**Background**
Boat anglers who jig for saltwater fish want a small conventional (overhead) reel that they can hold in one hand all day. They drop a metal jig, stop it at a depth, work it with short strokes of rod and crank, and fight strong fish on thin braid. We want a premium reel for them, with a right-hand crank, in one size. Quality comes before cost.

**Goals**
- Holds at least 300 m of 0.30 mm braid, which must not get past the spool's rims.
- Takes in at least 85 cm a crank turn on a full spool.
- Drag adjustable during a fight up to at least 60 N on a full spool; the setting must stay put.
- A 20 N line pull needs no more than 50 N at the knob. The owner can choose between two crank reaches, at least 10 mm apart.
- The thumb of the rod hand frees the spool. A separate brake can hold a 250 g jig still.
- The crank has no backward slack that a jigging hand can feel, and doesn't spin back if one catch slips.
- The spool can be locked to break off a snagged line, up to 250 N.

**Constraints**
- Mass without line: 405 g at most.
- The palmed end: 65 mm across at most.
- Fits rod reel seats of 18 to 22 mm: foot 60 to 65 mm long, 13 to 16 mm wide.
- The crank's seat takes handles with the common 8 x 5 mm hole.
- Salt spray, wet hands, a fresh-water rinse after use; no immersion.
- 6,000 a year.
- We have CNC machining, grinding, finishing and assembly in house. Suppliers nearby do extrusion, die, sand and investment casting, moulding, sheet metal, stamping, forging, powder metal, composites, springs, plating and heat treatment; bearings and fasteners come from catalogues.

## Design

**What the line asks of the crank**

300 m of 0.30 mm braid, packed square, fills 0.09 mm² x 300 m = 27 cm³. I draw a spool that is full at 49 mm, with a 13.2 mm core and about 20 to 25 mm between the flanges. That gives 40 cm³.

One turn of a full spool is 154 mm, so 85 cm a crank turn needs at least 5.5:1. The knob sets the other limit. A 20 N pull is 0.49 N m at the spool, and with a 73 mm crank, 50 N allows 7.4:1. I take 70 and 11 teeth, 6.36:1: 98 cm a turn, and 37 N at an 85 mm reach or 43 N at 73 mm, before friction. A 58 mm spool would still fit the palm limit, but with the same gears would push 43 N to 51 N.

I size the drag for 69 N, to have something over the 60 N asked. That is 1.7 N m at the spool and 10.8 N m at the crank, and it loads everything between.

**Where to put the drag**

A disc against the spool is one choice. With one face at 20 mm radius and a friction of 0.12, it needs 1.7 / (0.020 x 0.12) = 708 N along the spool's axis, through its small bearings. I put the drag inside the main gear instead, on the drive shaft. A star under the crank turns a bronze nut, which pushes a sleeve onto a disc spring and squeezes three eared linings, three keyed washers and one washer under the gear. The force closes inside the shaft, and the housing feels none of it.

Five faces work at 14.4 mm mean radius and one at about 9.4 mm, so 1.1 kN gives 10.8 N m at a friction of 0.12. The spring reaches that at 0.65 mm, or 1.3 turns of the star. There the sleeve lands on a 1.2 mm steel ring on a shoulder of the shaft, and the star stops. The ring comes in steps of 0.05 mm, each worth about 3 N of line pull, and is picked for each reel. A sprung pin in the crank arm clicks into 24 dimples and is meant to keep the setting.

The linings are phenolic laminate, the washers spring steel. The gears have module 0.6, and the pinion's teeth carry 1.7 N m / 3.3 mm = 515 N. An aluminium main gear would save about 20 g, but the tooth roots see roughly 300 MPa and it would wear against a hard pinion. Both gears are hardened 420 stainless.

**Holding the crank**

A ratchet with twelve teeth alone would let the knob fall back up to 45 mm. A roller clutch on the sleeve stops it after a few millimetres, and is rated for 12.2 N m. Behind it I keep the ratchet and a sprung pawl, in case the clutch slips. The pawl ticks while winding; I accept that.

**Letting the spool go**

Pulling the gears apart would make the teeth clash on return. I leave them in mesh and slide the pinion off a cross pin in the spool shaft. The thumb lever turns a cam, whose pin pushes a slide with two ramps; these lift a yoke by 2.4 mm. The yoke has 0.1 mm of play in the pinion's groove, so the pinion moves 2.3 mm and clears the pin by 0.57 mm. A toggle spring holds the lever at both ends of its 56 degrees. Two light springs drop the pinion back when slot and pin line up.

The jig brake is a knurled cap that presses on the shaft's end through two disc springs. A 250 g jig makes 60 N mm. At 205 N, on bronze pads with mean radii of 0.8 and 1.4 mm, that takes a friction of 0.13.

For snags, a button in the palm cover slides its stem into one of eight notches in the spool.

**Keeping 0.2 mm round the spool**

Two plates joined by posts would be lighter to machine, but crank loads would move one ring against the other. I make the frame in one piece, bored through, so both ends register from one axis. The rims run under the rings with 0.2 mm all round. The shaft has three bearings; the middle one floats in a seat 0.03 mm over size, so that small errors in line don't bind it.

The palm ring is 56 mm across, and only the gear side grows to 64 mm. The foot is 62 by 15 mm, hollowed to an 11 mm radius. Screws hold it, and two dowels take the crank's twist; one lies in a slot, for scatter in their spacing.

The crank arm has holes at 73 and 85 mm. A hand pushing 127 N, 48 mm above the arm, twists its 13.4 x 3.3 mm tip with 6 N m, about 150 MPa in shear. That is near the yield of 6061, and worse beside the empty hole, so the arm is 7075. The stress at that hole's edge has yet to be worked out.

The same push, 102 mm from the reel's middle, rolls the foot with 13 N m if the palm doesn't help. Half goes to each end, which makes about 230 MPa in shear where the foot is 2.5 mm thick, 7 mm from its tip. 6061 would yield at 160, so the foot is 7075, which yields at about 290. With the knob at 73 mm, though, full drag takes 147 N, which makes 267 MPa. That is too close, so the foot's ends must get thicker. Its two screws are pulled with 0.9 kN each and hold over 2. A thumb's 50 N twists the lever's arm with 0.6 N m, about 60 MPa, so 6061 will do there. Cast in 316, foot and lever would weigh 22 g more. The shaft's 8 mm end has flats 4.9 mm apart for the common handle hole.

**Making 6,000 a year**

- Frame, covers, side plate, spool, thumb lever, neck and cap are 6061, turned or milled and anodised. The foot is 7075, milled and anodised too. Pocket corners need a cutter's radius, and related seats are cut in one set-up. The gear cover, star and crank arm start as forgings, with draft.
- Shafts, sleeve and gears are 420 stainless, turned, hardened and ground on their seats. The gears need run-out for the hob.
- Ratchet, pawl and flat metal washers are blanked, each from one thickness of strip; the linings are cut by laser.
- The star's stop ring is turned from 316 bar and ground to thickness. The clutch cam is moulded from metal powder, as it has three arms and a pin on one spindle.
- Yoke and lever shoe are moulded acetal; slide, nut retainer and grip are glass-filled nylon. Shoe and grip have draft. The grip is two hollow shells, welded round the neck.
- Bronze bush, pads and nut run against the steel.
- I buy eight ball bearings, the roller clutch, disc springs, pins, clips, O-ring and screws.

**Assembly**

Foot to frame, then the palm cover with its lock, then the spool with shaft and cross pin. The gearbox is built upward from the side plate: drive shaft, ratchet and pawl, clutch parts, gear and drag stack, then the cover with its boss and bearings already in. It goes onto the frame as a unit. Before the cover closes it, sleeve and star are tried on the shaft, and a stop ring is picked that lets the gear slip at 10.8 N m, or 69 N on a full spool. Lever, brake cap, star, crank and knob follow, and each reel's drag is measured with a line-pull tester.

**Check against the brief**

- Line room: met, 40 cm³ against 27.
- Braid past the rims: to be tested. The gap is 0.2 mm against 0.30 mm braid, but soft braid can flatten. The overlap is 3.4 mm at the mouth, but only 0.7 mm at the recesses beside the base.
- Retrieve: met, 98 cm against 85.
- Drag: 69 N by sum; to be tested, as it rests on the friction. The click pin is a detent, not a lock, and needs its grease; whether the setting stays put in a fight isn't shown yet, and needs a trial too.
- Knob force: 37 and 43 N before friction, against 50. At the short reach that leaves 7 N for friction, which has to be measured. Reaches: met, 12 mm apart against 10.
- Free spool: met, 0.57 mm clear, or 0.37 mm with the brake cap backed right off.
- Jig brake: to be tested. Flat springs give 250 N, which needs a friction of 0.11.
- Crank slack and second catch: clutch and pawl are there; the slack is to be tested. With 0.1 mm of play in the sleeve's flats it would be nearly 4 mm at the knob, and a hand feels that. So sleeve and shaft are paired to 0.02 mm of play, which leaves 4 x 0.02 / 0.1 = 0.8 mm besides the clutch's own, at the cost of sorting. The sleeve is specified at 50 HRC or more, softer than I'd like for a roller race.
- Spool lock at 250 N: to be tested. The stem sees about 270 MPa against a yield of 380, but its round side may dent the aluminium of notch and slot. Heavier braid shouldn't be broken on it.
- Mass: missed. It weighs about 445 g, 40 g over. The steel main gear accounts for about 20 g of that. Before release, a weight list must find the 40 g, and what the thicker foot and bigger bearings add; the model has no such savings yet. If the list can't, would the buyer take a heavier reel?
- Palmed end: met, 56 mm against 65.
- Reel seat and handle hole: met, 62 by 15 mm against 60 to 65 by 13 to 16, and 4.9 mm flats for the 5 mm hole. Another handle loses the drag's click, though, as the pin sits in my arm. The pin must move to a piece that stays on the reel, or the buyer must say that this will do.
- Salt and spray: to be tested. A sealed bearing and an O-ring close the shafts' outer ends, but the bearings beside the spool have only shields, and the thumb lever's spindle has no seal and should get one. The gearbox has a drain; it is meant to be splash-proof, not watertight.
- Cost: not costed.

Besides the foot's ends, three weak spots remain. Winding against full drag with 127 N at the knob loads the drive shaft's bearings with an estimated 540 N, at or above their static rating; this reel is pumped with the rod, not winched, but nothing keeps a hand from winching, so both bearings must be bigger ones. The same force may be hard on the grip's shells, and at the 73 mm hole full drag would ask for 147 N, so both need a test. And the roller clutch has little to spare, 12.2 N m against 10.8. Without its stop, a star screwed down until its spring is flat would give 1.4 kN, or 13.7 N m. Then the pawl would have to hold, and before it did, the knob could kick back up to 45 mm into the hand. As the linings wear, the top drag will drop, and a thinner stop ring must go in before it falls below 60 N. The clutch's rating is for a harder race than my sleeve, so the two must still be tested together at the most that dry, wet and worn linings give. As 13% more friction already uses up the rating, the sleeve first needs a harder steel, and the reel a stronger clutch or a stop set nearer 60 N.

design.py (build123d, millimetres) builds the pieces and their assembly, and ends with product, the parts list, where each made piece names the folder of its shop programs. Its other words: bodies: what moves as one, the first standing still; joins: how the copies of a body hold; joints: a tree, each at 0 in the pose drawn; holds_by: the pair that keeps a setting, or hand, or load; flexible: thin and springy; stops: copies that meet at the end of a range; loops: pins that close a linkage; couples: gears, screws, belts and cables; followers: pushed along until they touch; springs: their two ends; order: each copy with the way it comes from, and how far; show: about six seconds of the product at work; stands: false if it is held, hung or bolted down; mounted: what a wall, door or bench holds; along: threaded on before the wire is fixed; bends: pressed aside as the other moves; yearly: how many are made in a year; spec: the ratings, loads, sizes and flows of such a product. Part 1 of 3:

FILE: design.py
"""Star-drag jigging reel, 6.4:1.

Every piece has its Z along the spool's axis, toward the crank, and Z = 0 is the middle of the spool.
Frame and foot: X forward, Y up. Gearbox: X from the spool's axis to the drive shaft.
"""
from math import acos, atan2, cos, degrees, pi, radians, sin, tan

from build123d import *


def polar(r, angle, centre=(0, 0)):
    return centre[0] + r * cos(radians(angle)), centre[1] + r * sin(radians(angle))


TIGHT, PIN_FIT = 0.007, 0.02  # the K7 seat of a ball bearing, and the hole of a pressed pin, are so much under size
FINE = 0.5  # pitch of the drag nut, the handle nut and the tension cap
THIN, THICK, PIN_D = 0.76, 1.52, 2.5  # gauges of strip, and the dowel pins

# ---------------------------------------------------------------- frame and foot
RING_R, PALM_R, BORE_R = 32, 28, 25.2
BACK, FRAME_END, PALM_SEAT, PALM_LIP = 22, -26, -24, -20.8
PALM_COVER_R, PALM_LIP_R = 24.4, 19.6
FRAME_OUT = [(25.9, FRAME_END), (PALM_R, -23.6), (PALM_R, -14.5, 3), (RING_R, -8.5, 3), (RING_R, BACK)]
FRAME_IN = [(PALM_COVER_R, FRAME_END), (PALM_COVER_R, PALM_SEAT), (PALM_LIP_R, PALM_SEAT), (PALM_LIP_R, PALM_LIP),
            (BORE_R, PALM_LIP), (BORE_R, BACK)]
MOUTH, MOUTH_CHAMFER = 15.8, 1.8  # half the width between the rings
BARS = {1: (-1.6, 6.5, 9), -1: (4.8, 11, 9)}  # front and rear bar: top, corner radius at crank and palm side
WINDOW_TOP, WINDOW_SILL, WINDOW_HALF, WINDOW_R, SILL_CHAMFER = -9.6, -23.7, 17, 6, 0.8
BASE_HALF, RECESS_HALF = 13, 18.5
TRAY_Y, TRAY_SIZE, TRAY_R = -26, (23, 30), 7.5
DRAIN_D, DRAIN_Z, FOOT_SCREW_X = 6.3, 7, 8
FOOT_DOWELS = [(10, 5), (-10, -5)]  # x, z; they take the crank's twist off the foot's screws
DOWEL_SLOT = (0.3, 2.55)  # travel and width: the rear dowel lies in a slot of the frame that points at the front one
FOOT_Y, FOOT_L, FOOT_W, FOOT_TIP_W = -29, 62, 15, 12.5
SEAT_R, SEAT_Y = 11, -43.3  # the foot is hollowed for a rod's reel seat of 18 to 22
FOOT_TIP, FOOT_RAMP = 1, 12
TAP_DEPTH, DRILL_DEPTH = 4.2, 4.9  # blind M2.5 holes
RELIEF_D, RELIEF_Z = 10, 19.5  # room in the ring for the drive shaft's end
PLATE_SCREW_R, PLATE_SCREW_ANGLES = 28.6, (32, 104, 176, 248)
PALM_SCREWS = [polar(21.6, 25 + 120 * k) for k in range(3)]

# ---------------------------------------------------------------- palm cover and spool lock
PALM_FACE, PALM_BEARING, PALM_BOSS_R, PAD_D = -28.7, -26.3, 7, 5.2
SHAFT_START, SHAFT_END = -26.6, 50.8
PALM_OUT = [(0, PALM_FACE), (10, PALM_FACE), (PALM_COVER_R - 0.04, -26.9, 0.8), (PALM_COVER_R - 0.04, PALM_SEAT),
            (PALM_BOSS_R, PALM_SEAT), (PALM_BOSS_R, PALM_BEARING + 5)]
PALM_IN = [(0, SHAFT_START - THIN), (PAD_D / 2 + 0.1, SHAFT_START - THIN), (PAD_D / 2 + 0.1, PALM_BEARING - 0.2), (4.1, PALM_BEARING - 0.2),
           (4.1, PALM_BEARING), (5.5 - TIGHT / 2, PALM_BEARING), (5.5 - TIGHT / 2, PALM_BEARING + 5)]
PALM_HEAD_SEAT, PALM_RELIEF, RELIEF_FLOOR = -25.2, (15, 7.4, 120, 390), -26.6  # a pocket for lightness: radius, width, from and to
LOCK_ANGLE, LOCK_R, LOCK_TRAVEL, BUTTON_SEAT, BUTTON_D = 75, 10.8, 4.6, -27.4, 11
SKIRT_D, SKIRT_Z = 14, BUTTON_SEAT - 0.5  # sunk in the button's recess, its skirt covers the stem's slot from end to end of the travel
# The button slides its stem into a notch of the spool. A hairpin round the bearing's boss pinches the stem with 9 N a leg:
# 8 N on the button take it over the crest, and the flare beyond pushes it into the next notch that comes by
LOCK_WIRE, LOCK_LOOP, LOCK_CREST, LOCK_KNEE, LOCK_FLARE, LOCK_TIP, LOCK_FREE = 1.2, 8, (11.9, 2.2), 1.5, 22, 4.6, 11
LOOP_AT = (LOCK_LOOP - LOCK_WIRE / 2 - PALM_BOSS_R - 0.05, 0)
LOOP_REACH = Vector(LOCK_CREST) - Vector(LOOP_AT)
LOOP_START = degrees(atan2(LOOP_REACH.Y, LOOP_REACH.X) + acos(LOCK_LOOP / LOOP_REACH.length))
LOCK_SCREW, LOCK_TAP, LOCK_DRILL = polar(LOOP_AT[0] - LOCK_LOOP - LOCK_WIRE / 2 - 1.05, LOCK_ANGLE), 3.4, 4  # its head clamps the loop
LOCK_CLIP = PALM_SEAT + LOCK_WIRE + 0.05
BUTTON_OUT = [(0, -30.7), (2, -30.7, 8), (BUTTON_D / 2, -29.6, 1.2), (BUTTON_D / 2, SKIRT_Z), (SKIRT_D / 2, SKIRT_Z), (SKIRT_D / 2, BUTTON_SEAT),
              (1.95, BUTTON_SEAT), (1.95, LOCK_CLIP), (1.6, LOCK_CLIP), (1.6, LOCK_CLIP + 0.65), (1.95, LOCK_CLIP + 0.65),
              (1.95, -19.6), (1.65, -19.3)]  # stem

# ---------------------------------------------------------------- spool
FLANGE_R, FLANGE_Z, ARBOR_R, LEVEL_R = 25, 19.2, 6.6, 14.3  # the rims run on under the rings, past the frame's recess
SPOOL_FACE = [(ARBOR_R, 10, 5.5), (LEVEL_R, 10.8), (LEVEL_R, 11.1), (23.4, 12.8), (FLANGE_R, 15.5), (FLANGE_R, FLANGE_Z)]
LINE_HOLE, LINE_Z, LINE_ANGLE = (1.3, 1.5), 2.2, 85 - LOCK_ANGLE  # a small blind hole in the arbor takes the line's knot: across and deep
COLLAR_R, COLLAR_Z, NOTCHES, NOTCH_W, NOTCH_DEPTH = (15.2, 17.2), -21.5, 8, 4.4, 2.6
WELL_R, WELLS = COLLAR_R[1] + 0.2, [(24, -15.5), (22.6, -13.9)]  # radius and floor: a stepped well lightens the palm-side flange
SPOOL_OUT = [(COLLAR_R[1], COLLAR_Z), (COLLAR_R[1], -FLANGE_Z), *[(r, -z, *f) for r, z, *f in SPOOL_FACE[::-1]], *SPOOL_FACE]
SPOOL_IN = [(COLLAR_R[0], COLLAR_Z), (COLLAR_R[0], -12.7), (3, -11.2), (3, 11.2), (14, 12.4), (22.7, 13.9), (24, 16), (24, FLANGE_Z)]
PLATE_BEARING, CROSS_PIN_Z, CROSS_PIN = 17, 23.2, (2, 10)
FLOATING_SEAT = 11.03  # the middle one of the shaft's three bearings floats in the side plate, for bores that stray from a line
SHAFT_KNURL = (-11, -4)  # it keys the shaft in the spool
PALM_SHOULDER = PALM_BEARING + 5.4  # clear of the bearing, so that the pad takes the cap's thrust
SHAFT_OUT = [(2.1, SHAFT_START), (2.495, SHAFT_START + 0.4), (2.495, PALM_SHOULDER), (2.85, PALM_SHOULDER), (3.01, PALM_SHOULDER + 1),
             (3.01, PLATE_BEARING), (2.495, PLATE_BEARING), (2.495, 25), (1.495, 25), (1.495, SHAFT_END - 0.3), (1.2, SHAFT_END)]

# ---------------------------------------------------------------- gears and drag, all
# Full drag is 69 N on a full spool: 1.7 N m at the pinion, 10.8 N m at the drive shaft, and 1.1 kN on six slipping faces.
MODULE, PINION_TEETH, GEAR_TEETH, SHIFT, BACKLASH = 0.6, 11, 70, 0.4, 0.06
CENTRES, DROP = MODULE * (PINION_TEETH + GEAR_TEETH) / 2, 37
DRIVE = (CENTRES, 0)
PINION_TIP, GEAR_TIP = MODULE * (PINION_TEETH / 2 + 1 + SHIFT), MODULE * (GEAR_TEETH / 2 + 1 - SHIFT)
PINION_Z, PINION_NECK, PINION_FACE, PINION_END, LIFT = 22.5, (26.5, 31.2), 7.5, 44.7, 2.4
PINION_OUT = [(4.65, PINION_Z), (4.65, 25.3), (PINION_TIP - 0.1, PINION_NECK[0]), (2.7, PINION_NECK[0]), (2.7, PINION_NECK[1]), (PINION_TIP, PINION_NECK[1]),
              (PINION_TIP, PINION_NECK[1] + PINION_FACE), (2.48, PINION_NECK[1] + PINION_FACE), (2.48, PINION_END - 0.3), (2.2, PINION_END)]
PINION_IN = [(2.6, PINION_Z), (2.6, 25.2), (1.515, 25.2), (1.515, 35), (1.6, 35), (1.6, PINION_END)]
DOG_SLOT = (2.25, 2.1)
LINING, WEB = 0.5, 2
DRIVE_BEARING, BEARING_FLANGE, FLANGE_SEAT = BACK, (15, 1), (15.5, BACK + 1.05)  # the bearing's flange lies between side plate and frame
SHIM, RATCHET_Z = 0.2, 27.1  # a shim under the bearing lets the shaft's clip slide in past the side plate
GEAR_Z, TEETH_Z, GEAR_TOP, GEAR_BORE, BUSH_D = RATCHET_Z + THICK + LINING, 31, 38.5, 12, 14.5
DRAG_R, LINING_BORE, UNDER_LINING_R, EAR_R, EAR_W, EARS = 16.5, 24, 11, 18.2, 4, 6
STACK = [GEAR_Z + WEB + k * (LINING + THIN) for k in range(3)]  # undersides of the friction washers, whose ears turn with the gear
DISC_Z, DISC_SPRING = STACK[2] + LINING + THIN, (28, 10.2, 1, 1.35)  # outside, bore, thickness, height at full drag; it is 2 free and gives 1.4 kN flat
GEAR_OUT = [(17.6, GEAR_Z), (19.6, TEETH_Z), (GEAR_TIP, TEETH_Z), (GEAR_TIP, GEAR_TOP)]
GEAR_IN = [(BUSH_D / 2, GEAR_Z), (BUSH_D / 2, STACK[0]), (DRAG_R + 0.2, STACK[0]), (DRAG_R + 0.2, DISC_Z), (EAR_R + 0.3, DISC_Z), (EAR_R + 0.3, GEAR_TOP)]
ROLLER_Z, ROLLER_L, ROLLER_SEAT, OUTER_BEARING = 37.2, 16, 17.98, 53.4  # one N7 bore holds the roller clutch and the shaft's outer bearing
FLATS, RATCHET_FLATS, ARM_FLATS, SHAFT_COLLAR, WASHER_SEAT = 6.5, 12, 4.9, 15.6, 10  # the arm has the usual 8 x 5 handle hole
SLEEVE_D, SLEEVE_KEY, ARM_BORE = 11.985, (8.1, FLATS + 0.02), (8.1, ARM_FLATS + 0.1)
# the sleeve is the race of the roller clutch and the journal in the bearing; its upper half is ground to slide on the shaft, its lower half is keyed
SLEEVE_Z, KEY_END, SLEEVE_END = DISC_Z + DISC_SPRING[3], 46, 57.2
DRAG_STOP = (9.9, 8.1, 1.2)  # outside, bore, thickness: a ring on the shaft's shoulder stops the sleeve at full drag; it is picked for each reel
SLEEVE_OUT = [(SLEEVE_D / 2 - 0.2, SLEEVE_Z), (SLEEVE_D / 2, SLEEVE_Z + 0.2), (SLEEVE_D / 2, SLEEVE_END - 0.6), (SLEEVE_D / 2 - 0.35, SLEEVE_END)]
SLEEVE_IN = [(WASHER_SEAT / 2 + 0.05, SLEEVE_Z), (WASHER_SEAT / 2 + 0.05, SLEEVE_Z + 1.5), (FLATS / 2, SLEEVE_Z + 1.5), (FLATS / 2, KEY_END),
             (4.01, KEY_END), (4.01, SLEEVE_END)]
RATCHET_R, RATCHET_ROOT, RATCHET_TEETH = 13, 11.2, 12
PAWL_ANGLE, PAWL_POST, POST_D = 230, (15, 9.3), 4  # where the pawl bears, and its post seen from there
PAWL_BACK, PAWL_SPRING_Y, SHELF = 16.3, 2.6, RATCHET_Z - 0.1
PAWL_AT = polar(PAWL_POST[1], PAWL_ANGLE + 90, polar(PAWL_POST[0], PAWL_ANGLE, DRIVE))
PAWL = [(RATCHET_ROOT + 0.1, 0.05), (PAWL_BACK, 0.05, 0.8), (PAWL_BACK, 4.7, 1.2), (19, 6.6, 2.5), (19, 13.3, 3.9), (11, 13.3, 3.9), (11, 8, 2), (12.2, 5.4, 2)]
RATCHET = [polar(r, 360 * k / RATCHET_TEETH) for k in range(RATCHET_TEETH) for r in (RATCHET_R, RATCHET_ROOT)]

# ---------------------------------------------------------------- side plate and gear cover
SEAM, SHOULDER, SEAM_R, BULGE_R, WAIST_R = 33, 28.5, 28.8, 25, 16
SPIGOT_Z, FLOOR, LEDGE, ROOM_R, GEAR_ROOM_R = 20.5, 23.6, 28.8, 27, 22
NOTCH_D, SPIGOT_D, BOSS_D, DRIVE_BOSS_D, COVER_WAIST = 5.5, 2 * BORE_R - 0.05, 14.5, 18, 8
PLATE_RELIEFS = [(21.4, 4.8, 32, 151), (21.4, 4.8, 184, 328)]  # for lightness, in its back: radius, width, from and to
PLATE_SCREWS = [polar(PLATE_SCREW_R, a + DROP) for a in PLATE_SCREW_ANGLES]
COVER_SCREWS, DOWELS = [(5.5, 15.5), (5.5, -15.5), (-9.5, -12.5)], [(1, 15.2), (1, -15.2)]
BULGE_ANGLE, BULGE_SEAT, BULGE_NOTCH = -62, 24.4, 3.4  # a screw in a notch of the plate's back holds the far end of the cover down
BULGE_SCREW, DRAIN_ANGLE, DRAIN_SLOT = polar(23.4, BULGE_ANGLE, DRIVE), -48, (2, 0.8)  # the drain, in the seam's underside
COVER_LEVELS = [(SEAM, 15.5, 24.5), (38.7, 15.2, 24.2), (42.5, 14.2, 21), (45.8, 12.5, 13.5)]  # z, radius at the spool and at the drive shaft
COVER_TOP = COVER_LEVELS[-1][0]
COVER_CONE = [(SEAM_R - 0.3, SEAM + 0.8), (14, 40)]
HUB_R, HUB_SEAM, NOSE_R, NOSE_END = 11, 48.8, 10, OUTER_BEARING + 4
CEILING, GEAR_CEILING, PINION_ROOM_R, ROLLER_BOSS_R = 42, 39.1, 12.6, 11.5
BOSS_R, BOSS_Z, PINION_BEARING, CAP_BEARING, SEAL_Z = 7.3, 40.3, 41.3, SHAFT_END - 3.5, (47.4, 48.9)
# The boss is a plain press fit up to its flange; pressing closes the seat of the pinion's bearing by 0.015, which leaves it 0.01 of play
BOSS_FIT, BOSS_SEAT = 0.03, 13.025
RING_WIRE, RING_GROOVE = 0.5, (6.76, 0.6)  # a wire ring keeps the pinion's bearing in
# Two disc springs lie between the cap and its pad: 0.65 of a turn from free holds a 250 g jig (205 N), and at 0.8 they are flat (250 N)
CAP_SPRINGS = (8, 4.2, 0.4, 1.15)  # outside, bore, thickness, height of the pair as set (1.2 free)
CAP_TRAVEL, CAP_RESERVE = (-0.25, CAP_SPRINGS[3] - 2 * CAP_SPRINGS[2]), 0.5  # flat springs leave the cap so far off the boss, for tolerance and wear
CAP_PAD_R, CAP_PAD_TOP, CAP_PEG_R = CAP_SPRINGS[0] / 2, SHAFT_END + 0.5, CAP_SPRINGS[1] / 2 - 0.15  # the pad's peg centres the springs
CAP_PAD_OUT = [(CAP_PAD_R, SHAFT_END), (CAP_PAD_R, CAP_PAD_TOP), (CAP_PEG_R, CAP_PAD_TOP), (CAP_PEG_R, CAP_PAD_TOP + 0.8),
               (CAP_PEG_R - 0.3, CAP_PAD_TOP + 1.1)]
CAP_R, CAP_Z, CAP_FLOOR, CAP_TOP = 10, 47.4, CAP_PAD_TOP + CAP_SPRINGS[3], 53.5
KNURLS, KNURL_ANGLE, KNURL_DEPTH = 60, 30, 0.25  # the rim's diamond knurl
BOSS_END = CAP_FLOOR - CAP_TRAVEL[1] - CAP_RESERVE
BOSS_OUT = [(BOSS_R + 0.4, BOSS_Z), (BOSS_R + 0.4, CEILING), (BOSS_R + BOSS_FIT / 2, CEILING), (BOSS_R + BOSS_FIT / 2, COVER_TOP), (BOSS_R - 0.1, COVER_TOP + 0.3),
            (6.15, SEAL_Z[0] - 0.9), (6.15, SEAL_Z[0]), (5.5, SEAL_Z[0]), (5.5, SEAL_Z[1]), (6, SEAL_Z[1]), (6, BOSS_END - 0.3), (5.7, BOSS_END)]
BOSS_IN = [(BOSS_SEAT / 2, BOSS_Z), (BOSS_SEAT / 2, PINION_BEARING + 4), (5.2, PINION_BEARING + 4), (2.8, CAP_BEARING - 0.6), (2.8, CAP_BEARING), (3.5 - TIGHT / 2, CAP_BEARING),
           (3.5 - TIGHT / 2, CAP_BEARING + 3), (CAP_PAD_R + 0.1, CAP_BEARING + 3), (CAP_PAD_R + 0.1, BOSS_END)]
CAP_OUT = [(CAP_R - 0.6, CAP_Z), (CAP_R, CAP_Z + 0.6), (CAP_R, CAP_TOP - 0.9), (CAP_R - 0.8, CAP_TOP - 0.3), (6, CAP_TOP), (0, CAP_TOP)]
CAP_IN = [(6.5, CAP_Z), (6.3, CAP_Z + 0.35), (6.3, 49.3), (6, 49.3), (6, CAP_FLOOR),
          (CAP_PEG_R + 0.1, CAP_FLOOR), (CAP_PEG_R + 0.1, CAP_FLOOR + 0.35), (0, CAP_FLOOR + 0.35)]

# ---------------------------------------------------------------- free-spool clutch
PIVOT, LEVER_ANGLE, SWING, THROW = (-20.4, 4.6), 137, 56, 5.5
PIN_ANGLE = 270 - SWING / 2
CAM_PIN, CAM_PIN_D = polar(THROW, PIN_ANGLE, PIVOT), 3
STROKE = 2 * THROW * sin(radians(SWING / 2))
POSTS, POST_L, GUIDE_PIN = [(-1.5, 9.5), (-1.5, -9.5)], 24, (-13.4, -3)
YOKE_Z, YOKE_T, YOKE_BACK, YOKE_SPINE, RAMP_ANGLE = PINION_NECK[0] + 0.1, 4.5, -4, -6.4, 31
YOKE_LEAD = 0.4  # bevels lead the yoke's jaws into the pinion's groove
CAM_Z, LEVER_Z, LEVER_T, CAM_D, CAM_KEY = (26.8, 29), 36.3, 3, 7.4, (6.5, 4.8)
CAM_TOP, LEVER_BORE = LEVER_Z + LEVER_T - 0.2, (CAM_KEY[0] + 0.1, CAM_KEY[1] + 0.06)
CAM_TAP, CAM_CORE = 6.1, 9.4  # the thread of the lever's screw, and its cored hole
STOP_ANGLE, STOP_R, STOP_W, STOP_DEPTH = 270, 5.2, 3, 2  # a fin on the cam swings in a pocket of the cover and takes the thumb's force
# The toggle spring passes its dead centre only when the pinion is off the cross pin; it holds the lever with 68 N mm in gear and 84 in free spool
TOGGLE_ANGLE, TOGGLE_DEAD, TOGGLE_ARM, TOGGLE_FAR = 76, 36, 7, 14
TOGGLE_EYE, TOGGLE_ANCHOR = polar(TOGGLE_ARM, TOGGLE_ANGLE - TOGGLE_DEAD, PIVOT), polar(TOGGLE_FAR, TOGGLE_ANGLE, PIVOT)
TOGGLE_WIRE, TOGGLE_COIL, TOGGLE_PITCH, TOGGLE_KNEE, TOGGLE_HOLE = 1.5, 3.75, 1.55, 1.6, 1.6
TOGGLE_OPEN, TOGGLE_FREE = 15, 33  # the angle between its legs as fitted and free: it pushes its feet apart with 11 N, and 24 N (970 MPa) at dead centre
TOGGLE_ROOM = ((-11, 13.5), 8.2, SEAM + 1)  # centre, radius and ceiling of its room in the cover
TOGGLE_WRAP, TOGGLE_Z = 5.5 * 360 - TOGGLE_OPEN, FLOOR + 0.9
TOGGLE_TOE, TOGGLE_FOOT = CAM_Z[1] - 0.1, CAM_Z[0] + 0.1  # the lower leg ends upward in the cam's eye, the upper one downward in the side plate
TOGGLE_SPAN = Vector(TOGGLE_ANCHOR) - Vector(TOGGLE_EYE)
TOGGLE_LEG = (TOGGLE_SPAN.length / 2 - TOGGLE_COIL * cos(radians(TOGGLE_OPEN / 2))) / sin(radians(TOGGLE_OPEN / 2))
TOGGLE_RISE = TOGGLE_PITCH * TOGGLE_WRAP / 360
# coil springs: wire, outside, fitted length
YOKE_SPRING, PAWL_SPRING = (0.35, 3.6, CEILING - YOKE_Z - YOKE_T), (0.25, 2.4, 7)

# sections: inner point, outer point (along the lever, z), half width
LEVER_ROWS = [((1, 36.7), (1, 39.1), 3.6), ((5, 36.5), (5.6, 38.9), 3.5), ((9, 35.3), (10.6, 37.6), 3.5), ((12.3, 33.6), (16, 35.8), 3.9),
              ((14.4, 31.6), (20.6, 33.4), 4.4), ((15.2, 29.5), (22.4, 30.4), 4.8), ((15.2, 25), (22, 25), 5), ((15.2, 21.3), (20.4, 20.9), 4.7),
              ((15.3, 19.4), (18.8, 19.2), 4), ((15.7, 18.7), (17.4, 18.6), 2.8)]
SHOE_SEAT, SHOE_Z, SHOE_W, SHOE_T = 16, (19.6, 30), 7.6, 2.4
SHOE_PEG, SHOE_SCREW, SHOE_LAND, SHOE_TAP, SHOE_DRILL = 22, 26.5, 0.8, 3.9, 4.6

# ---------------------------------------------------------------- star, crank and knob
CRANK_ANGLE, STAR_ANGLE, KNOB_ANGLE = 157.5, 54, -78
STAR_R, STAR_ARMS, STAR_ARM_T, STAR_VALLEY_R, STAR_TOP = 28.5, 5, 4, 13, 61
STAR_GAP = 0.8  # to the cover, at full drag: room for the linings' tolerance and wear
STAR_SKIRT, STAR_WEB, STAR_BORE = HUB_SEAM + STAR_GAP, NOSE_END + STAR_GAP, 11.5

STAR_UNDER, STAR_TIP, FORGE_DRAFT = 56.6, 54.8, 3
STAR_PARTING = (STAR_TIP + STAR_TOP) / 2
STAR_SIDE = [(0, STAR_UNDER), (17.5, STAR_UNDER, 6), (22.5, STAR_TIP, 4), (STAR_R, STAR_TIP, 2.9), (STAR_R, STAR_TOP, 2.9), (12, STAR_TOP)]
STAR_HUB = [(HUB_R - 0.2, STAR_SKIRT), (HUB_R, STAR_SKIRT + 0.2), (HUB_R, 54), (HUB_R + 0.6, 54.7), (HUB_R + 0.6, STAR_UNDER)]  # flare
STAR_IN = [(NOSE_R + 0.25, STAR_SKIRT), (NOSE_R + 0.25, STAR_WEB), (STAR_BORE / 2, STAR_WEB), (STAR_BORE / 2, STAR_TOP)]
# the drag nut only pushes the sleeve; its knurled head is pressed into the star
DRAG_NUT_OUT = [(5.4, SLEEVE_END), (5.4, STAR_WEB - 0.5), (STAR_BORE / 2 + 0.02, STAR_WEB), (STAR_BORE / 2 + 0.02, STAR_TOP)]
ARM_Z, ARM_TOP, CHANNEL_Z, TIP_Z, TIP_TOP = 63, 69.2, 66.6, 52.7, 56
NUT_Z, CHANNEL_STEP = 67.7, -6.3  # the channel's floor steps up under the nut
CLICK_R, CLICKS, DIMPLE, CLICK_D = 7.8, 24, 0.8, 3  # a hollow pin in the arm, under the retainer, clicks into the star
DIMPLES = [polar(CLICK_R, CRANK_ANGLE - STAR_ANGLE + 360 * k / CLICKS) for k in range(CLICKS)]
CLICK_Z, CLICK_FLOOR, CLICK_L = STAR_TOP - 0.5, 1.9, 5.2
CLICK_PASS = 3.5  # the arm guides the greased pin; the click plate's hole clears it, however plate and arm sit on their flats
CLICK_OUT = [(0, 0), (0.4, 0, 0.6), (CLICK_D / 2, CLICK_FLOOR), (CLICK_D / 2, CLICK_L)]
CLICK_SPRING = (0.22, 1.8, NUT_Z - CLICK_Z - CLICK_FLOOR)
SPACER_R, SPACER_Z = 10.5, ARM_Z - THIN  # the click plate seats the arm and stops the star, 0.6 after the drag is off
STAR_TRAVEL = (STAR_TOP - SPACER_Z, 0)  # from the click plate to the drag stop
CRANK_RADII, ARM_TAIL, ARM_HALF, TIP_HALF, CHANNEL_W, RETAINER_SCREW = (73, 85), -12.5, 9.6, 6.7, 13.6, 13.5
ARM_UNDER = [(ARM_TAIL - 5, ARM_Z), (39, ARM_Z, 12), (53.5, TIP_Z, 8), (CRANK_RADII[1] + 12, TIP_Z)]
ARM_OVER = [(ARM_TAIL - 5, ARM_TOP), (20, ARM_TOP, 60), (40, 66.6, 12), (54.5, TIP_TOP, 9), (CRANK_RADII[1] + 12, TIP_TOP)]
DRIVE_START, CLIP_SEAT, COLLAR_END = DRIVE_BEARING - 2.2, DRIVE_BEARING - SHIM, RATCHET_Z + THICK - 0.1
HUB_END, SEAT_END = STACK[0] + 0.1, SLEEVE_Z + 0.3
THREAD_START, SHANK_END, STUD_Z, DRIVE_END = SLEEVE_END - 1.4, NUT_Z - 0.4, NUT_Z + 0.7, NUT_Z + 5.7
DRIVE_OUT = [(2.2, DRIVE_START), (2.495, DRIVE_START + 0.3), (2.495, CLIP_SEAT - 0.75), (2, CLIP_SEAT - 0.75), (2, CLIP_SEAT), (2.495, CLIP_SEAT),
             (2.495, DRIVE_BEARING + 4), (3.7, DRIVE_BEARING + 4), (3.7, DRIVE_BEARING + 4.3), (SHAFT_COLLAR / 2, DRIVE_BEARING + 4.3), (SHAFT_COLLAR / 2, COLLAR_END),
             (GEAR_BORE / 2 - 0.02, COLLAR_END), (GEAR_BORE / 2 - 0.02, HUB_END), (WASHER_SEAT / 2 - 0.02, HUB_END), (WASHER_SEAT / 2 - 0.02, SEAT_END),
             (3.99, SEAT_END), (3.99, THREAD_START), (4, THREAD_START), (4, SHANK_END - 0.3),
             (3.7, SHANK_END), (2.15, SHANK_END), (2.15, STUD_Z), (2.5, STUD_Z), (2.5, DRIVE_END - 0.3), (2.2, DRIVE_END)]
DRIVE_FLATS = {"ratchet": (RATCHET_FLATS, RATCHET_Z), "washers": (FLATS, HUB_END), "arm": (ARM_FLATS, SPACER_Z)}  # across, from
NUT_AF, NUT_HEX, BRIM, RETAINER_TOP, RETAINER_SEAT = 10, 72.4, ARM_TOP + 0.1, 70.8, 70
NUT_OUT = [(5.75, NUT_Z), (5.75, NUT_HEX), (4.4, NUT_HEX), (4.4, 75.2, 0.8), (1.5, 75.8, 6), (0, 75.8)]
NUT_IN = [(2.5, NUT_Z), (2.5, DRIVE_END + 0.8), (2.25, DRIVE_END + 0.8), (2.25, DRIVE_END + 1.6), (0, DRIVE_END + 1.6)]
NECK_Z, NECK_R, KNOB_Z, STEM_R = 60.2, 5.6, 77.8, 4.75
# the outer bearing lies under the middle of the hand; its screw comes out through a capped hole in the grip
WAIST_END, GRIP_BEARING, NECK_END, CAP_BORE, RIB_T = 88, 100, 110, 9.3, 1.6
KEY_Z, KEY_HOLE, KEY_PEG = KNOB_Z + 2.2, 2.5, 2.3  # a peg in each shell keys the grip to a cross hole in the neck, and so to the cap
RIBS, SPINDLE_END = (WAIST_END - 0.3, GRIP_BEARING + 2), GRIP_BEARING + 4.05
NECK_OUT = [(6.2, NECK_Z), (6.8, NECK_Z + 0.8, 1), (6.8, 62.6, 1.5), (NECK_R, 64.2, 2), (NECK_R, KNOB_Z), (STEM_R, KNOB_Z), (STEM_R, WAIST_END),
            (NECK_R, WAIST_END), (NECK_R, NECK_END)]
NECK_IN = [(5.5 - TIGHT / 2, NECK_Z), (5.5 - TIGHT / 2, NECK_Z + 3), (4.7, NECK_Z + 3), (3.8, NECK_Z + 4), (3.8, GRIP_BEARING),
           (4.5 - TIGHT / 2, GRIP_BEARING), (4.5 - TIGHT / 2, GRIP_BEARING + 4), (CAP_BORE / 2, GRIP_BEARING + 4.3), (CAP_BORE / 2, NECK_END)]
SPINDLE_OUT = [(5.2, TIP_TOP), (5.2, NECK_Z - 0.4), (4, NECK_Z - 0.4), (4, NECK_Z), (3.495, NECK_Z), (3.495, 68), (2.5, 88), (2.5, GRIP_BEARING - 0.2),
               (1.995, GRIP_BEARING - 0.2), (1.995, SPINDLE_END)]
SPANNER, SPANNER_Z, END_TAP, END_DRILL = 9, TIP_TOP + 0.8, 5, 6.4  # flats on the spindle's collar, and its hole for the end screw
PLUG_OUT = [(CAP_BORE / 2 - 0.2, NECK_END - 3), (CAP_BORE / 2 + 0.12, NECK_END - 2.5), (CAP_BORE / 2 + 0.12, NECK_END),
            (5.05, NECK_END), (4.95, NECK_END + 9)]
BOLT_THREAD, BOLT_END, BOLT_SLOT = TIP_TOP + 1.2, TIP_TOP + 6.4, (1.6, 1.2)  # M5
SPINDLE_TAP, SPINDLE_DRILL = BOLT_END + 1.2, BOLT_END + 2.4
BOLT_OUT = [(4.6, TIP_Z - 2.6), (5.4, TIP_Z - 2), (5.4, TIP_Z), (2.98, TIP_Z), (2.98, TIP_TOP - 0.3), (1.98, TIP_TOP - 0.3), (1.98, BOLT_THREAD), (2.5, BOLT_THREAD),
            (2.5, BOLT_END - 0.5), (2, BOLT_END)]
# sections: point on the outer edge, point on the inner edge (along the grip, z), half thickness
KNOB_ROWS = [((-NECK_R, KNOB_Z), (NECK_R, KNOB_Z), NECK_R), ((-6.7, 82), (6.3, 81.3), 6.3), ((-10.5, 86), (8.2, 83.7), 7.8), ((-15.8, 89.9), (10.6, 85), 9.4),
             ((-18.1, 95.3), (13, 85.7), 10.8), ((-18.3, 102), (15.3, 86.1), 11.9), ((-12.4, 108.8), (17.8, 86.5), 12.7), ((-2, 114.5), (20.8, 87), 13.2),
             ((9.5, 118), (25, 87.9), 13.2), ((22, 119.7), (30.5, 89.4), 12.8), ((34.5, 119.3), (37.5, 91.6), 11.8), ((46, 117.2), (46, 94.6), 9.8),
             ((53.3, 114.4), (52.3, 97.8), 7.4), ((56.4, 112), (55.4, 101), 5), ((57.2, 109.2), (56.7, 104.5), 2.2)]
# the grip is two shells, welded at a tongue that goes 0.2 tight into a rebate
KNOB_WALL, KNOB_PINS, KNOB_POST, KNOB_PEG, KNOB_BOSS, KNOB_SOCKET = 2, [(-12, 101), (40, 106)], 2, (1.7, 2.5), 3.6, (1.8, 6)
TONGUE, REBATE = (0.9, 1.9, 1), (1.1, 2.3, 1.2)  # from and to, under the skin, and height

HEIGHT = STAR_R + CENTRES * sin(radians(DROP))
UP = (Align.CENTER, Align.CENTER, Align.MIN)


# ---------------------------------------------------------------- sketching aids
def path(points, close=False):
    """A wire through (x, y) or (x, y, corner radius)."""
    corners, edges = [Vector(p[0], p[1]) for p in points], []
    at = corners[0]
    for k, corner in enumerate(corners[1:] + corners[:1] * close, 1):
        if k < len(points) - (not close) and len(points[k]) > 2:
            a, b = (corners[k - 1] - corner).normalized(), (corners[(k + 1) % len(points)] - corner).normalized()
            half, r = acos(a.dot(b)) / 2, points[k][2]
            start, end = corner + a * (r / tan(half)), corner + b * (r / tan(half))
            edges += [Edge.make_line(at, start), Edge.make_three_point_arc(start, corner + (a + b).normalized() * (r / sin(half) - r), end)]
            at = end
        elif (corner - at).length > 1e-6:
            edges.append(Edge.make_line(at, corner))
            at = corner
    return Wire(edges)


def shape(points):
    face = Face(path(points, close=True))
    return face if face.normal_at().Z > 0 else -face


def turned(outside, inside=None):
    """A body of revolution from its outside and its bore, both as (radius, z) with z rising."""
    with BuildPart() as body:
        with BuildSketch(Plane.XZ):
            add(shape(outside + (inside or [(0, outside[0][1]), (0, outside[-1][1])])[::-1]))
        revolve(axis=Axis.Z)
    return body.part


def pegs(places, d, z0, z1):
    """Cylinders along Z: bosses, or the room of holes."""
    return [Solid.make_cylinder(d / 2, z1 - z0, Plane((*p, z0))) for p in places]


def border(faces):
    """The edges round a patch of faces."""
    edges = [e for f in faces for e in f.edges()]
    return [e for e in edges if sum(e.is_same(other) for other in edges) == 1]


def double_d(d, flats):
    with BuildSketch() as sketch:
        Circle(d / 2)
        Rectangle(2 * d, flats, mode=Mode.INTERSECT)
    return sketch.sketch


def arc_slot(r, width, start, end):
    with BuildSketch() as slot:
        SlotArc(Edge.make_three_point_arc(*[polar(r, a) for a in (start, (start + end) / 2, end)]), width)
    return slot.sketch


def teardrop(r0, r1, far=CENTRES):
    """Two circles, at the origin and at x = far, with their tangents."""
    a = degrees(acos((r0 - r1) / far))
    p = [polar(r0, a), polar(r0, -a), polar(r1, -a, (far, 0)), polar(r1, a, (far, 0))]
    return Face(Wire([Edge.make_three_point_arc(p[0], (-r0, 0), p[1]), Edge.make_line(p[1], p[2]),
                      Edge.make_three_point_arc(p[2], (far + r1, 0), p[3]), Edge.make_line(p[3], p[0])]))


def waisted(r0, r1, waist, inset=0):
    """The ring and the gearbox's bulge, blended at the waist; inset draws the ring in."""
    a = degrees(acos(((r0 + waist) ** 2 + CENTRES ** 2 - (r1 + waist) ** 2) / (2 * (r0 + waist) * CENTRES)))
    centre = Vector(polar(r0 + waist, a))
    p, q = Vector(polar(r0 - inset, a)), centre + (Vector(DRIVE) - centre).normalized() * waist
    m = (p + q) / 2 - Vector(0, 0.3) if inset else centre + ((p + q) / 2 - centre).normalized() * waist
    p2, q2, m2 = (Vector(v.X, -v.Y) for v in (p, q, m))
    arcs = [(p, (inset - r0, 0), p2), (p2, m2, q2), (q2, (CENTRES + r1, 0), q), (q, m, p)]
    return Face(Wire([Edge.make_three_point_arc(*arc) for arc in arcs]))


def rails(rows, u, wall):
    """The outer and inner point of the section at u, a wall inside the skin, and the skin's half thickness there."""
    curves = [Edge.make_spline([(row[i][0], row[2], row[i][1]) for row in rows], parameters=list(range(len(rows)))).geom_adaptor() for i in (0, 1)]
    ends, ways = [Vector(c.Value(u * (len(rows) - 1))) for c in curves], [Vector(c.DN(u * (len(rows) - 1), 1)) for c in curves]
    return *(Vector(p.X, 0, p.Z) + Vector(t.Z, 0, -t.X).normalized() * (wall * side) for p, t, side in zip(ends, ways, (1, -1))), ends[0].Y


def flowing(rows, n=2.0, wall=0.0, sides=(1, -1), span=(0, 1)):
    """A loft through ovals that stand on the XZ plane and lean in from it for draft; n over 2 fills them out.
    One side gives half of it; with a wall, the room inside that half."""
    turns, lean, sink, wires = [pi * k / 8 for k in range(9)], 0.03, 0.3 * bool(wall), []
    for k in range(22):
        a, b, thickness = rails(rows, span[0] + (span[1] - span[0]) * k / 21, wall)
        half, depth = (b - a) / 2, thickness - wall + sink
        ovals = [[a + half * (1 + r * cos(t) * (1 - lean * sin(t))) + Vector(0, side * (depth * r * round(sin(t), 9) - sink))
                  for t in turns for r in [(abs(cos(t)) ** n + abs(sin(t)) ** n) ** (-1 / n)]] for side in sides]
        edges = [Edge.make_spline(p, [Vector(0, way * side * depth) - half * lean for way in (1, -1)], parameters=turns, scale=False)
                 for p, side in zip(ovals, sides)]
        wires.append(Wire(edges if len(sides) > 1 else [edges[0], Edge.make_line(ovals[0][-1], ovals[0][0])]))
    return Solid.make_loft(wires)


def toothed(teeth, shift):
    """Involute spur teeth, 20 degrees, with one tooth on +X."""
    pitch, press = MODULE * teeth / 2, radians(20)
    base, tip, root = pitch * cos(press), pitch + MODULE * (1 + shift), pitch - MODULE * (1.25 - shift)
    start = max(base, root)

    def half(r):
        roll = acos(base / r)
        return degrees((pi / 2 + 2 * shift * tan(press) - BACKLASH / MODULE) / teeth + tan(press) - press - tan(roll) + roll)

    edges, flank = [], (start, (start + tip) / 2, tip)
    for k in range(teeth):
        a, step = 360 * k / teeth, 360 / teeth
        edges += [Edge.make_three_point_arc(*[polar(r, a + side * half(r)) for r in flank[::-side]]) for side in (-1, 1)]
        edges.append(Edge.make_three_point_arc(*[polar(tip, a + side * half(tip)) for side in (-1, 0, 1)]))
        edges.append(Edge.make_three_point_arc(polar(start, a + half(start)), polar(root, a + step / 2), polar(start, a + step - half(start))))
    return Face(Wire(edges))


def side_plane(x):
    """For sketches seen from the rear: (Z, Y) of the frame, extruded toward the rear."""
    return Plane((x, 0, 0), (0, 0, 1), (-1, 0, 0))


def mouth(side):
    top, crank_r, palm_r = BARS[side]
    return shape([(MOUTH, 40), (-MOUTH, 40), (-MOUTH, top, palm_r), (MOUTH, top, crank_r)])


def spring(wire, outside, length):
    with BuildPart() as coil:
        Cylinder(outside / 2, length, align=UP)
        Hole(outside / 2 - wire)
    return coil.part


def washer(outside, bore, thickness, across=None):
    """With a size across flats, it is keyed to the drive shaft."""
    with BuildPart() as disc:
        with BuildSketch():
            Circle(outside / 2)
            add(double_d(bore, across + 0.1) if across else Circle(bore / 2, mode=Mode.PRIVATE), mode=Mode.SUBTRACT)
        extrude(amount=thickness)
    return disc.part


def flats(across, z0, z1):
    """What two flats take off a shaft."""
    return [Solid.make_box(20, 10, z1 - z0, Plane((-10, y, z0))) for y in (across / 2, -across / 2 - 10)]


# ---------------------------------------------------------------- body
def open_frame():
    """The turned frame with its mouth cut, and the outer edges of that mouth."""
    with BuildPart() as frame:
        add(turned(FRAME_OUT, FRAME_IN), rotation=(0, 0, -90))
        for side in BARS:
            with BuildSketch(side_plane(0)):
                add(mouth(side))
            extrude(amount=-side * 40, mode=Mode.SUBTRACT)
    return frame.part, [e for e in frame.edges() if all(
        abs(p.Z) < MOUTH + 0.01 and p.Y > BARS[1][0] - 0.01 and p.X ** 2 + p.Y ** 2 > (PALM_R - 0.1) ** 2 for p in (e @ 0, e @ 0.5, e @ 1))]


def make_frame():
    body, rim = open_frame()
    with BuildPart() as frame:
        add(body.chamfer(MOUTH_CHAMFER, None, rim))
        with BuildSketch(side_plane(40)):
            add(window())
            add(foot_seat())
        extrude(amount=80, mode=Mode.SUBTRACT)
        for side in BARS:
            with BuildSketch(side_plane(side * BASE_HALF)):
                add(recess())
            extrude(amount=-side * 30, mode=Mode.SUBTRACT)
            for x, wider in ((BASE_HALF - SILL_CHAMFER - 0.5, -0.5), (BASE_HALF + 0.2, SILL_CHAMFER + 0.2)):
                with BuildSketch(side_plane(side * x)):
                    add(window(wider))
            loft(mode=Mode.SUBTRACT)
        base = Plane((0, TRAY_Y, 0), (1, 0, 0), (0, 1, 0))
        with BuildSketch(base):
            RectangleRounded(*TRAY_SIZE, TRAY_R)
        extrude(amount=8, mode=Mode.SUBTRACT)
        with Locations(base):
            with Locations((0, DRAIN_Z), (0, -DRAIN_Z)):
                Hole(DRAIN_D / 2, 8)
            with Locations((FOOT_SCREW_X, 0), (-FOOT_SCREW_X, 0)):
                CounterSinkHole(1.7, 3.36, 8, 90)
            with Locations((FOOT_DOWELS[0][0], -FOOT_DOWELS[0][1])):
                Hole((PIN_D + PIN_FIT) / 2, 8)
        with BuildSketch(Plane.XZ.offset(-TRAY_Y)):
            add(dowel_slot())
        extrude(amount=TRAY_Y - FOOT_Y, mode=Mode.SUBTRACT)
        add(pegs([polar(PLATE_SCREW_R, a) for a in PLATE_SCREW_ANGLES], 2.5, BACK - TAP_DEPTH, BACK), mode=Mode.SUBTRACT)
        add(pegs([polar(PLATE_SCREW_R, a) for a in PLATE_SCREW_ANGLES], 2.05, BACK - DRILL_DEPTH, BACK), mode=Mode.SUBTRACT)
        add(pegs(PALM_SCREWS, 2, PALM_SEAT, PALM_LIP) + pegs([polar(CENTRES, -DROP)], RELIEF_D, RELIEF_Z, BACK), mode=Mode.SUBTRACT)
    return frame.part


def window(wider=0):
    return Pos(0, (WINDOW_TOP + WINDOW_SILL) / 2) * RectangleRounded(
        2 * (WINDOW_HALF + wider), WINDOW_TOP - WINDOW_SILL + 2 * wider, WINDOW_R + wider, mode=Mode.PRIVATE)


def recess():
    return shape([(RECESS_HALF, -45), (RECESS_HALF, WINDOW_TOP, WINDOW_R), (-RECESS_HALF, WINDOW_TOP, WINDOW_R), (-RECESS_HALF, -45)])


def foot_seat():
    half = FOOT_W / 2 + WINDOW_R + 0.5
    return shape([(half, -45), (half, FOOT_Y, WINDOW_R), (-half, FOOT_Y, WINDOW_R), (-half, -45)])


def dowel_slot():
    x, z = FOOT_DOWELS[1]
    return Pos(x, z) * SlotCenterToCenter(*DOWEL_SLOT, degrees(atan2(z, x)), mode=Mode.PRIVATE)


def make_foot(tapped=True):
    end, ramp = FOOT_L / 2, 20
    with BuildPart() as foot:
        with BuildSketch(Plane((0, FOOT_Y, 0), (1, 0, 0), (0, -1, 0))):
            side = [(end, FOOT_TIP_W / 2, 2.5), (ramp, FOOT_W / 2, 30), (-ramp, FOOT_W / 2, 30), (-end, FOOT_TIP_W / 2, 2.5)]
            add(shape([(end, 0), *side, *[(-x, -y, r) for x, y, r in side]]))
        extrude(amount=8)
        tip, crest = SEAT_R + FOOT_TIP, SEAT_R + FOOT_TIP + ramp * tan(radians(FOOT_RAMP))
        hoods = turned([(tip, -end), (crest, ramp - end), (crest, end - ramp), (tip, end)], [(SEAT_R, -end), (SEAT_R, end)])
        add(Pos(0, SEAT_Y) * Rot(0, 90, 0) * Rot(0, 0, -90) * hoods, mode=Mode.INTERSECT)
        if tapped:
            with Locations(*[Plane((x, FOOT_Y, 0), z_dir=(0, 1, 0)) for x in (FOOT_SCREW_X, -FOOT_SCREW_X)]):
                Hole(1.5)
            with Locations(*[Plane((x, FOOT_Y, z), z_dir=(0, 1, 0)) for x, z in FOOT_DOWELS]):
                Hole((PIN_D - PIN_FIT) / 2)
    return foot.part


def make_palm_cover():
    with BuildPart() as cover:
        add(turned(PALM_OUT, PALM_IN))
        for d, z in ((SKIRT_D + 0.4, BUTTON_SEAT), (4, PALM_SEAT)):
            with BuildSketch(Plane.XY.offset(z)):
                add(lock_slot(d))
            extrude(amount=-6, mode=Mode.SUBTRACT)
        extrude(Pos(0, 0, RELIEF_FLOOR) * arc_slot(*PALM_RELIEF), 3, dir=(0, 0, 1), mode=Mode.SUBTRACT)
        add(pegs(PALM_SCREWS, 4.1, PALM_FACE, PALM_HEAD_SEAT) + pegs(PALM_SCREWS, 2.2, PALM_FACE, PALM_SEAT), mode=Mode.SUBTRACT)
        add(pegs([LOCK_SCREW], 2, PALM_SEAT - LOCK_TAP, PALM_SEAT) + pegs([LOCK_SCREW], 1.6, PALM_SEAT - LOCK_DRILL, PALM_SEAT), mode=Mode.SUBTRACT)
    return cover.part


def lock_slot(d):
    return Rot(0, 0, LOCK_ANGLE) * Pos(LOCK_R + LOCK_TRAVEL / 2, 0) * SlotCenterToCenter(LOCK_TRAVEL + 0.1, d, mode=Mode.PRIVATE)

def make_lock_button():
    return turned(BUTTON_OUT, [(0, BUTTON_OUT[-1][1])])

def make_lock_spring():
    """A hairpin with its legs toward +X."""
    leg = path([polar(LOCK_TIP, LOCK_FLARE, LOCK_CREST), (*LOCK_CREST, LOCK_KNEE), polar(LOCK_LOOP, LOOP_START, LOOP_AT)])
    loop = Edge.make_three_point_arc(*[polar(LOCK_LOOP, a, LOOP_AT) for a in (LOOP_START, 180, -LOOP_START)])
    with BuildPart() as hairpin:
        with BuildSketch(Plane(leg @ 0, z_dir=leg % 0)):
            Circle(LOCK_WIRE / 2)
        sweep(path=Wire([*leg.edges(), loop, *leg.mirror(Plane.XZ).edges()]))
    return hairpin.part


def make_spool():
    with BuildPart() as spool:
        add(turned(SPOOL_OUT, SPOOL_IN))
        with BuildSketch(Plane.XY.offset(COLLAR_Z)):
            with PolarLocations(sum(COLLAR_R) / 2, NOTCHES):
                Rectangle(6, NOTCH_W)
        extrude(amount=NOTCH_DEPTH, mode=Mode.SUBTRACT)
        with Locations(Plane((*polar(ARBOR_R, LINE_ANGLE), LINE_Z), z_dir=(*polar(1, LINE_ANGLE), 0))):
            Hole(LINE_HOLE[0] / 2, LINE_HOLE[1])
        for rim, floor in WELLS:
            add(turned(*[[(r, -FLANGE_Z), (r, floor)] for r in (rim, WELL_R)]), mode=Mode.SUBTRACT)
    return spool.part


def make_spool_shaft():
    with BuildPart() as shaft:
        add(turned(SHAFT_OUT))
        with Locations(Plane((0, 0, CROSS_PIN_Z), z_dir=(0, 1, 0))):
            Hole(CROSS_PIN[0] / 2)
    return shaft.part


def make_thrust_pad():
    with BuildPart() as pad:
        Cylinder(PAD_D / 2, THIN, align=UP)
    return pad.part


def plate_room(low):
    """The side plate's hollow; low down, the pawl's shelf and the bosses stand in it."""
    step = 0.25 * low
    with BuildSketch() as room:
        Circle(ROOM_R - step)
        for side in (1, -1):
            add(shape([(x, side * y) for x, y in ((-2.3 - step, 12.8 - step), (30, 12.8 - step), (30, 40), (5.5 - step, 40), (5.5 - step, 18.3 + step),
                                                  (-2.3 - step, 18.3 + step))]), mode=Mode.SUBTRACT)
        with Locations(DRIVE):
            Circle(GEAR_ROOM_R - step)
        with Locations(*PLATE_SCREWS[1:]):
            Circle(4 + step, mode=Mode.SUBTRACT)
        if low:
            add(Location((*DRIVE, 0), PAWL_ANGLE) * shape([(14, -1.5), (24, -1.5), (24, 4), (22, 24), (10.2, 13)]), mode=Mode.SUBTRACT)
            with Locations(TOGGLE_ANCHOR):
                Circle(2.5, mode=Mode.SUBTRACT)
            with Locations(BULGE_SCREW):
                Circle(3, mode=Mode.SUBTRACT)
        fillet([v for v in room.vertices() if abs(v.Y) > 1], 1.7)
        for place, r in [(COVER_SCREWS[2], 2.8)] + [(DRIVE, DRIVE_BOSS_D / 2)] * low:
            with Locations(place):
                Circle(r, mode=Mode.SUBTRACT)
    return room.sketch


def outlet(start, angle, width):
    """A slot from a point out through the bulge's wall."""
    with BuildSketch() as slot:
        with Locations(polar(3, angle, start)):
            SlotCenterToCenter(6, width, angle)
    return slot.sketch


def pawl_spring_slot():
    with BuildSketch() as slot:
        with Locations(Location((*DRIVE, 0), PAWL_ANGLE) * Pos(PAWL_BACK + PAWL_SPRING[2] / 2 - 0.25, PAWL_SPRING_Y)):
            SlotCenterToCenter(PAWL_SPRING[2] - 0.5, 2.6)
    return slot.sketch


def notches():
    with BuildSketch() as sketch:
        with Locations(*[Rot(0, 0, a + DROP) * Pos(PLATE_SCREW_R + 3, 0) for a in PLATE_SCREW_ANGLES]):
            SlotCenterToCenter(6, NOTCH_D)
    return sketch.sketch


def plate_body():
    with BuildPart() as body:
        extrude(Pos(0, 0, BACK) * waisted(RING_R, BULGE_R, WAIST_R), SHOULDER - BACK, dir=(0, 0, 1))
        loft([Pos(0, 0, z) * waisted(RING_R, BULGE_R, WAIST_R, inset) for z, inset in ((SHOULDER, 0), (SEAM, RING_R - SEAM_R))], ruled=True)
    return body.part


def make_side_plate():
    with BuildPart() as plate:
        add(plate_body())
        add(pegs([(0, 0)], SPIGOT_D, SPIGOT_Z, BACK) + pegs([(0, 0)], BOSS_D, PLATE_BEARING, SPIGOT_Z))
        for low, z in ((True, FLOOR), (False, LEDGE)):
            extrude(Pos(0, 0, z) * plate_room(low), SEAM - z, dir=(0, 0, 1), mode=Mode.SUBTRACT)
        extrude(Pos(0, 0, SHELF - 0.4) * pawl_spring_slot(), 8, mode=Mode.SUBTRACT)
        extrude(Pos(0, 0, SEAM) * outlet(polar(GEAR_ROOM_R - 1, DRAIN_ANGLE, DRIVE), DRAIN_ANGLE, DRAIN_SLOT[0]), -DRAIN_SLOT[1], mode=Mode.SUBTRACT)
        extrude(Pos(0, 0, BULGE_SEAT) * outlet(BULGE_SCREW, BULGE_ANGLE, BULGE_NOTCH), -4, mode=Mode.SUBTRACT)
        extrude(Pos(0, 0, SHOULDER) * notches(), 6, mode=Mode.SUBTRACT)
        for relief in PLATE_RELIEFS:
            extrude(Pos(0, 0, BACK) * arc_slot(*relief), 2, dir=(0, 0, -1), mode=Mode.SUBTRACT)
        add(pegs([DRIVE], FLANGE_SEAT[0], SPIGOT_Z, FLANGE_SEAT[1]), mode=Mode.SUBTRACT)
        for places, d, z in (([(0, 0)], FLOATING_SEAT, 0), ([DRIVE], 13 - TIGHT, 0), ([DRIVE], DRIVE_BOSS_D + 1, DRIVE_BEARING + 4), (PLATE_SCREWS + COVER_SCREWS, 2.7, 0),
                             (POSTS + DOWELS + [GUIDE_PIN], PIN_D - PIN_FIT, 0), ([PAWL_AT], POST_D - PIN_FIT, 0), ([PIVOT], 3, 0),
                             ([TOGGLE_ANCHOR], TOGGLE_HOLE, TOGGLE_FOOT - 0.3), ([BULGE_SCREW], 1.8, 0),
                             ([DRIVE], 2 * GEAR_ROOM_R, SHELF)):
            add(pegs(places, d, z, SEAM), mode=Mode.SUBTRACT)
    return plate.part


def cover_body():
    with BuildPart() as body:
        extrude(Pos(0, 0, SEAM) * waisted(COVER_CONE[0][0], COVER_LEVELS[1][2], COVER_WAIST), COVER_CONE[0][1] - SEAM, dir=(0, 0, 1))
        add(turned(COVER_CONE))
        loft([Pos(0, 0, z) * teardrop(r0, r1) for z, r0, r1 in COVER_LEVELS], ruled=True)
        add(cover_ear(SEAM))
    return body.part


def cover_ear(z):
    """The wall swells round the bulge's screw"""
    top = COVER_LEVELS[1][0]
    return Solid.make_cone(1.35 + (top - z) * tan(radians(2.4)), 1.35, top - z, Plane((*BULGE_SCREW, z)))


def cover_rooms():
    """The cover's hollow, in steps: (sketch, ceiling)."""
    rooms = []
    for gear_r, top in ((GEAR_ROOM_R, ROLLER_Z), (GEAR_ROOM_R, GEAR_CEILING), (19.3, CEILING)):
        with BuildSketch() as room:
            Circle(PINION_ROOM_R)
            with Locations(DRIVE):
                Circle(gear_r)
                if top > ROLLER_Z:
                    Circle(ROLLER_BOSS_R, mode=Mode.SUBTRACT)
        rooms.append((room.sketch, top))
    return rooms


def stop_pocket():
    """What the cam's fin sweeps; its two straight walls are the lever's stops."""
    with BuildSketch() as pocket:
        add(shape([PIVOT, *[polar(STOP_R + 0.4, STOP_ANGLE + SWING * k / 2, PIVOT) for k in range(3)]]))
        offset(amount=STOP_W / 2 - 0.03)
    return pocket.sketch
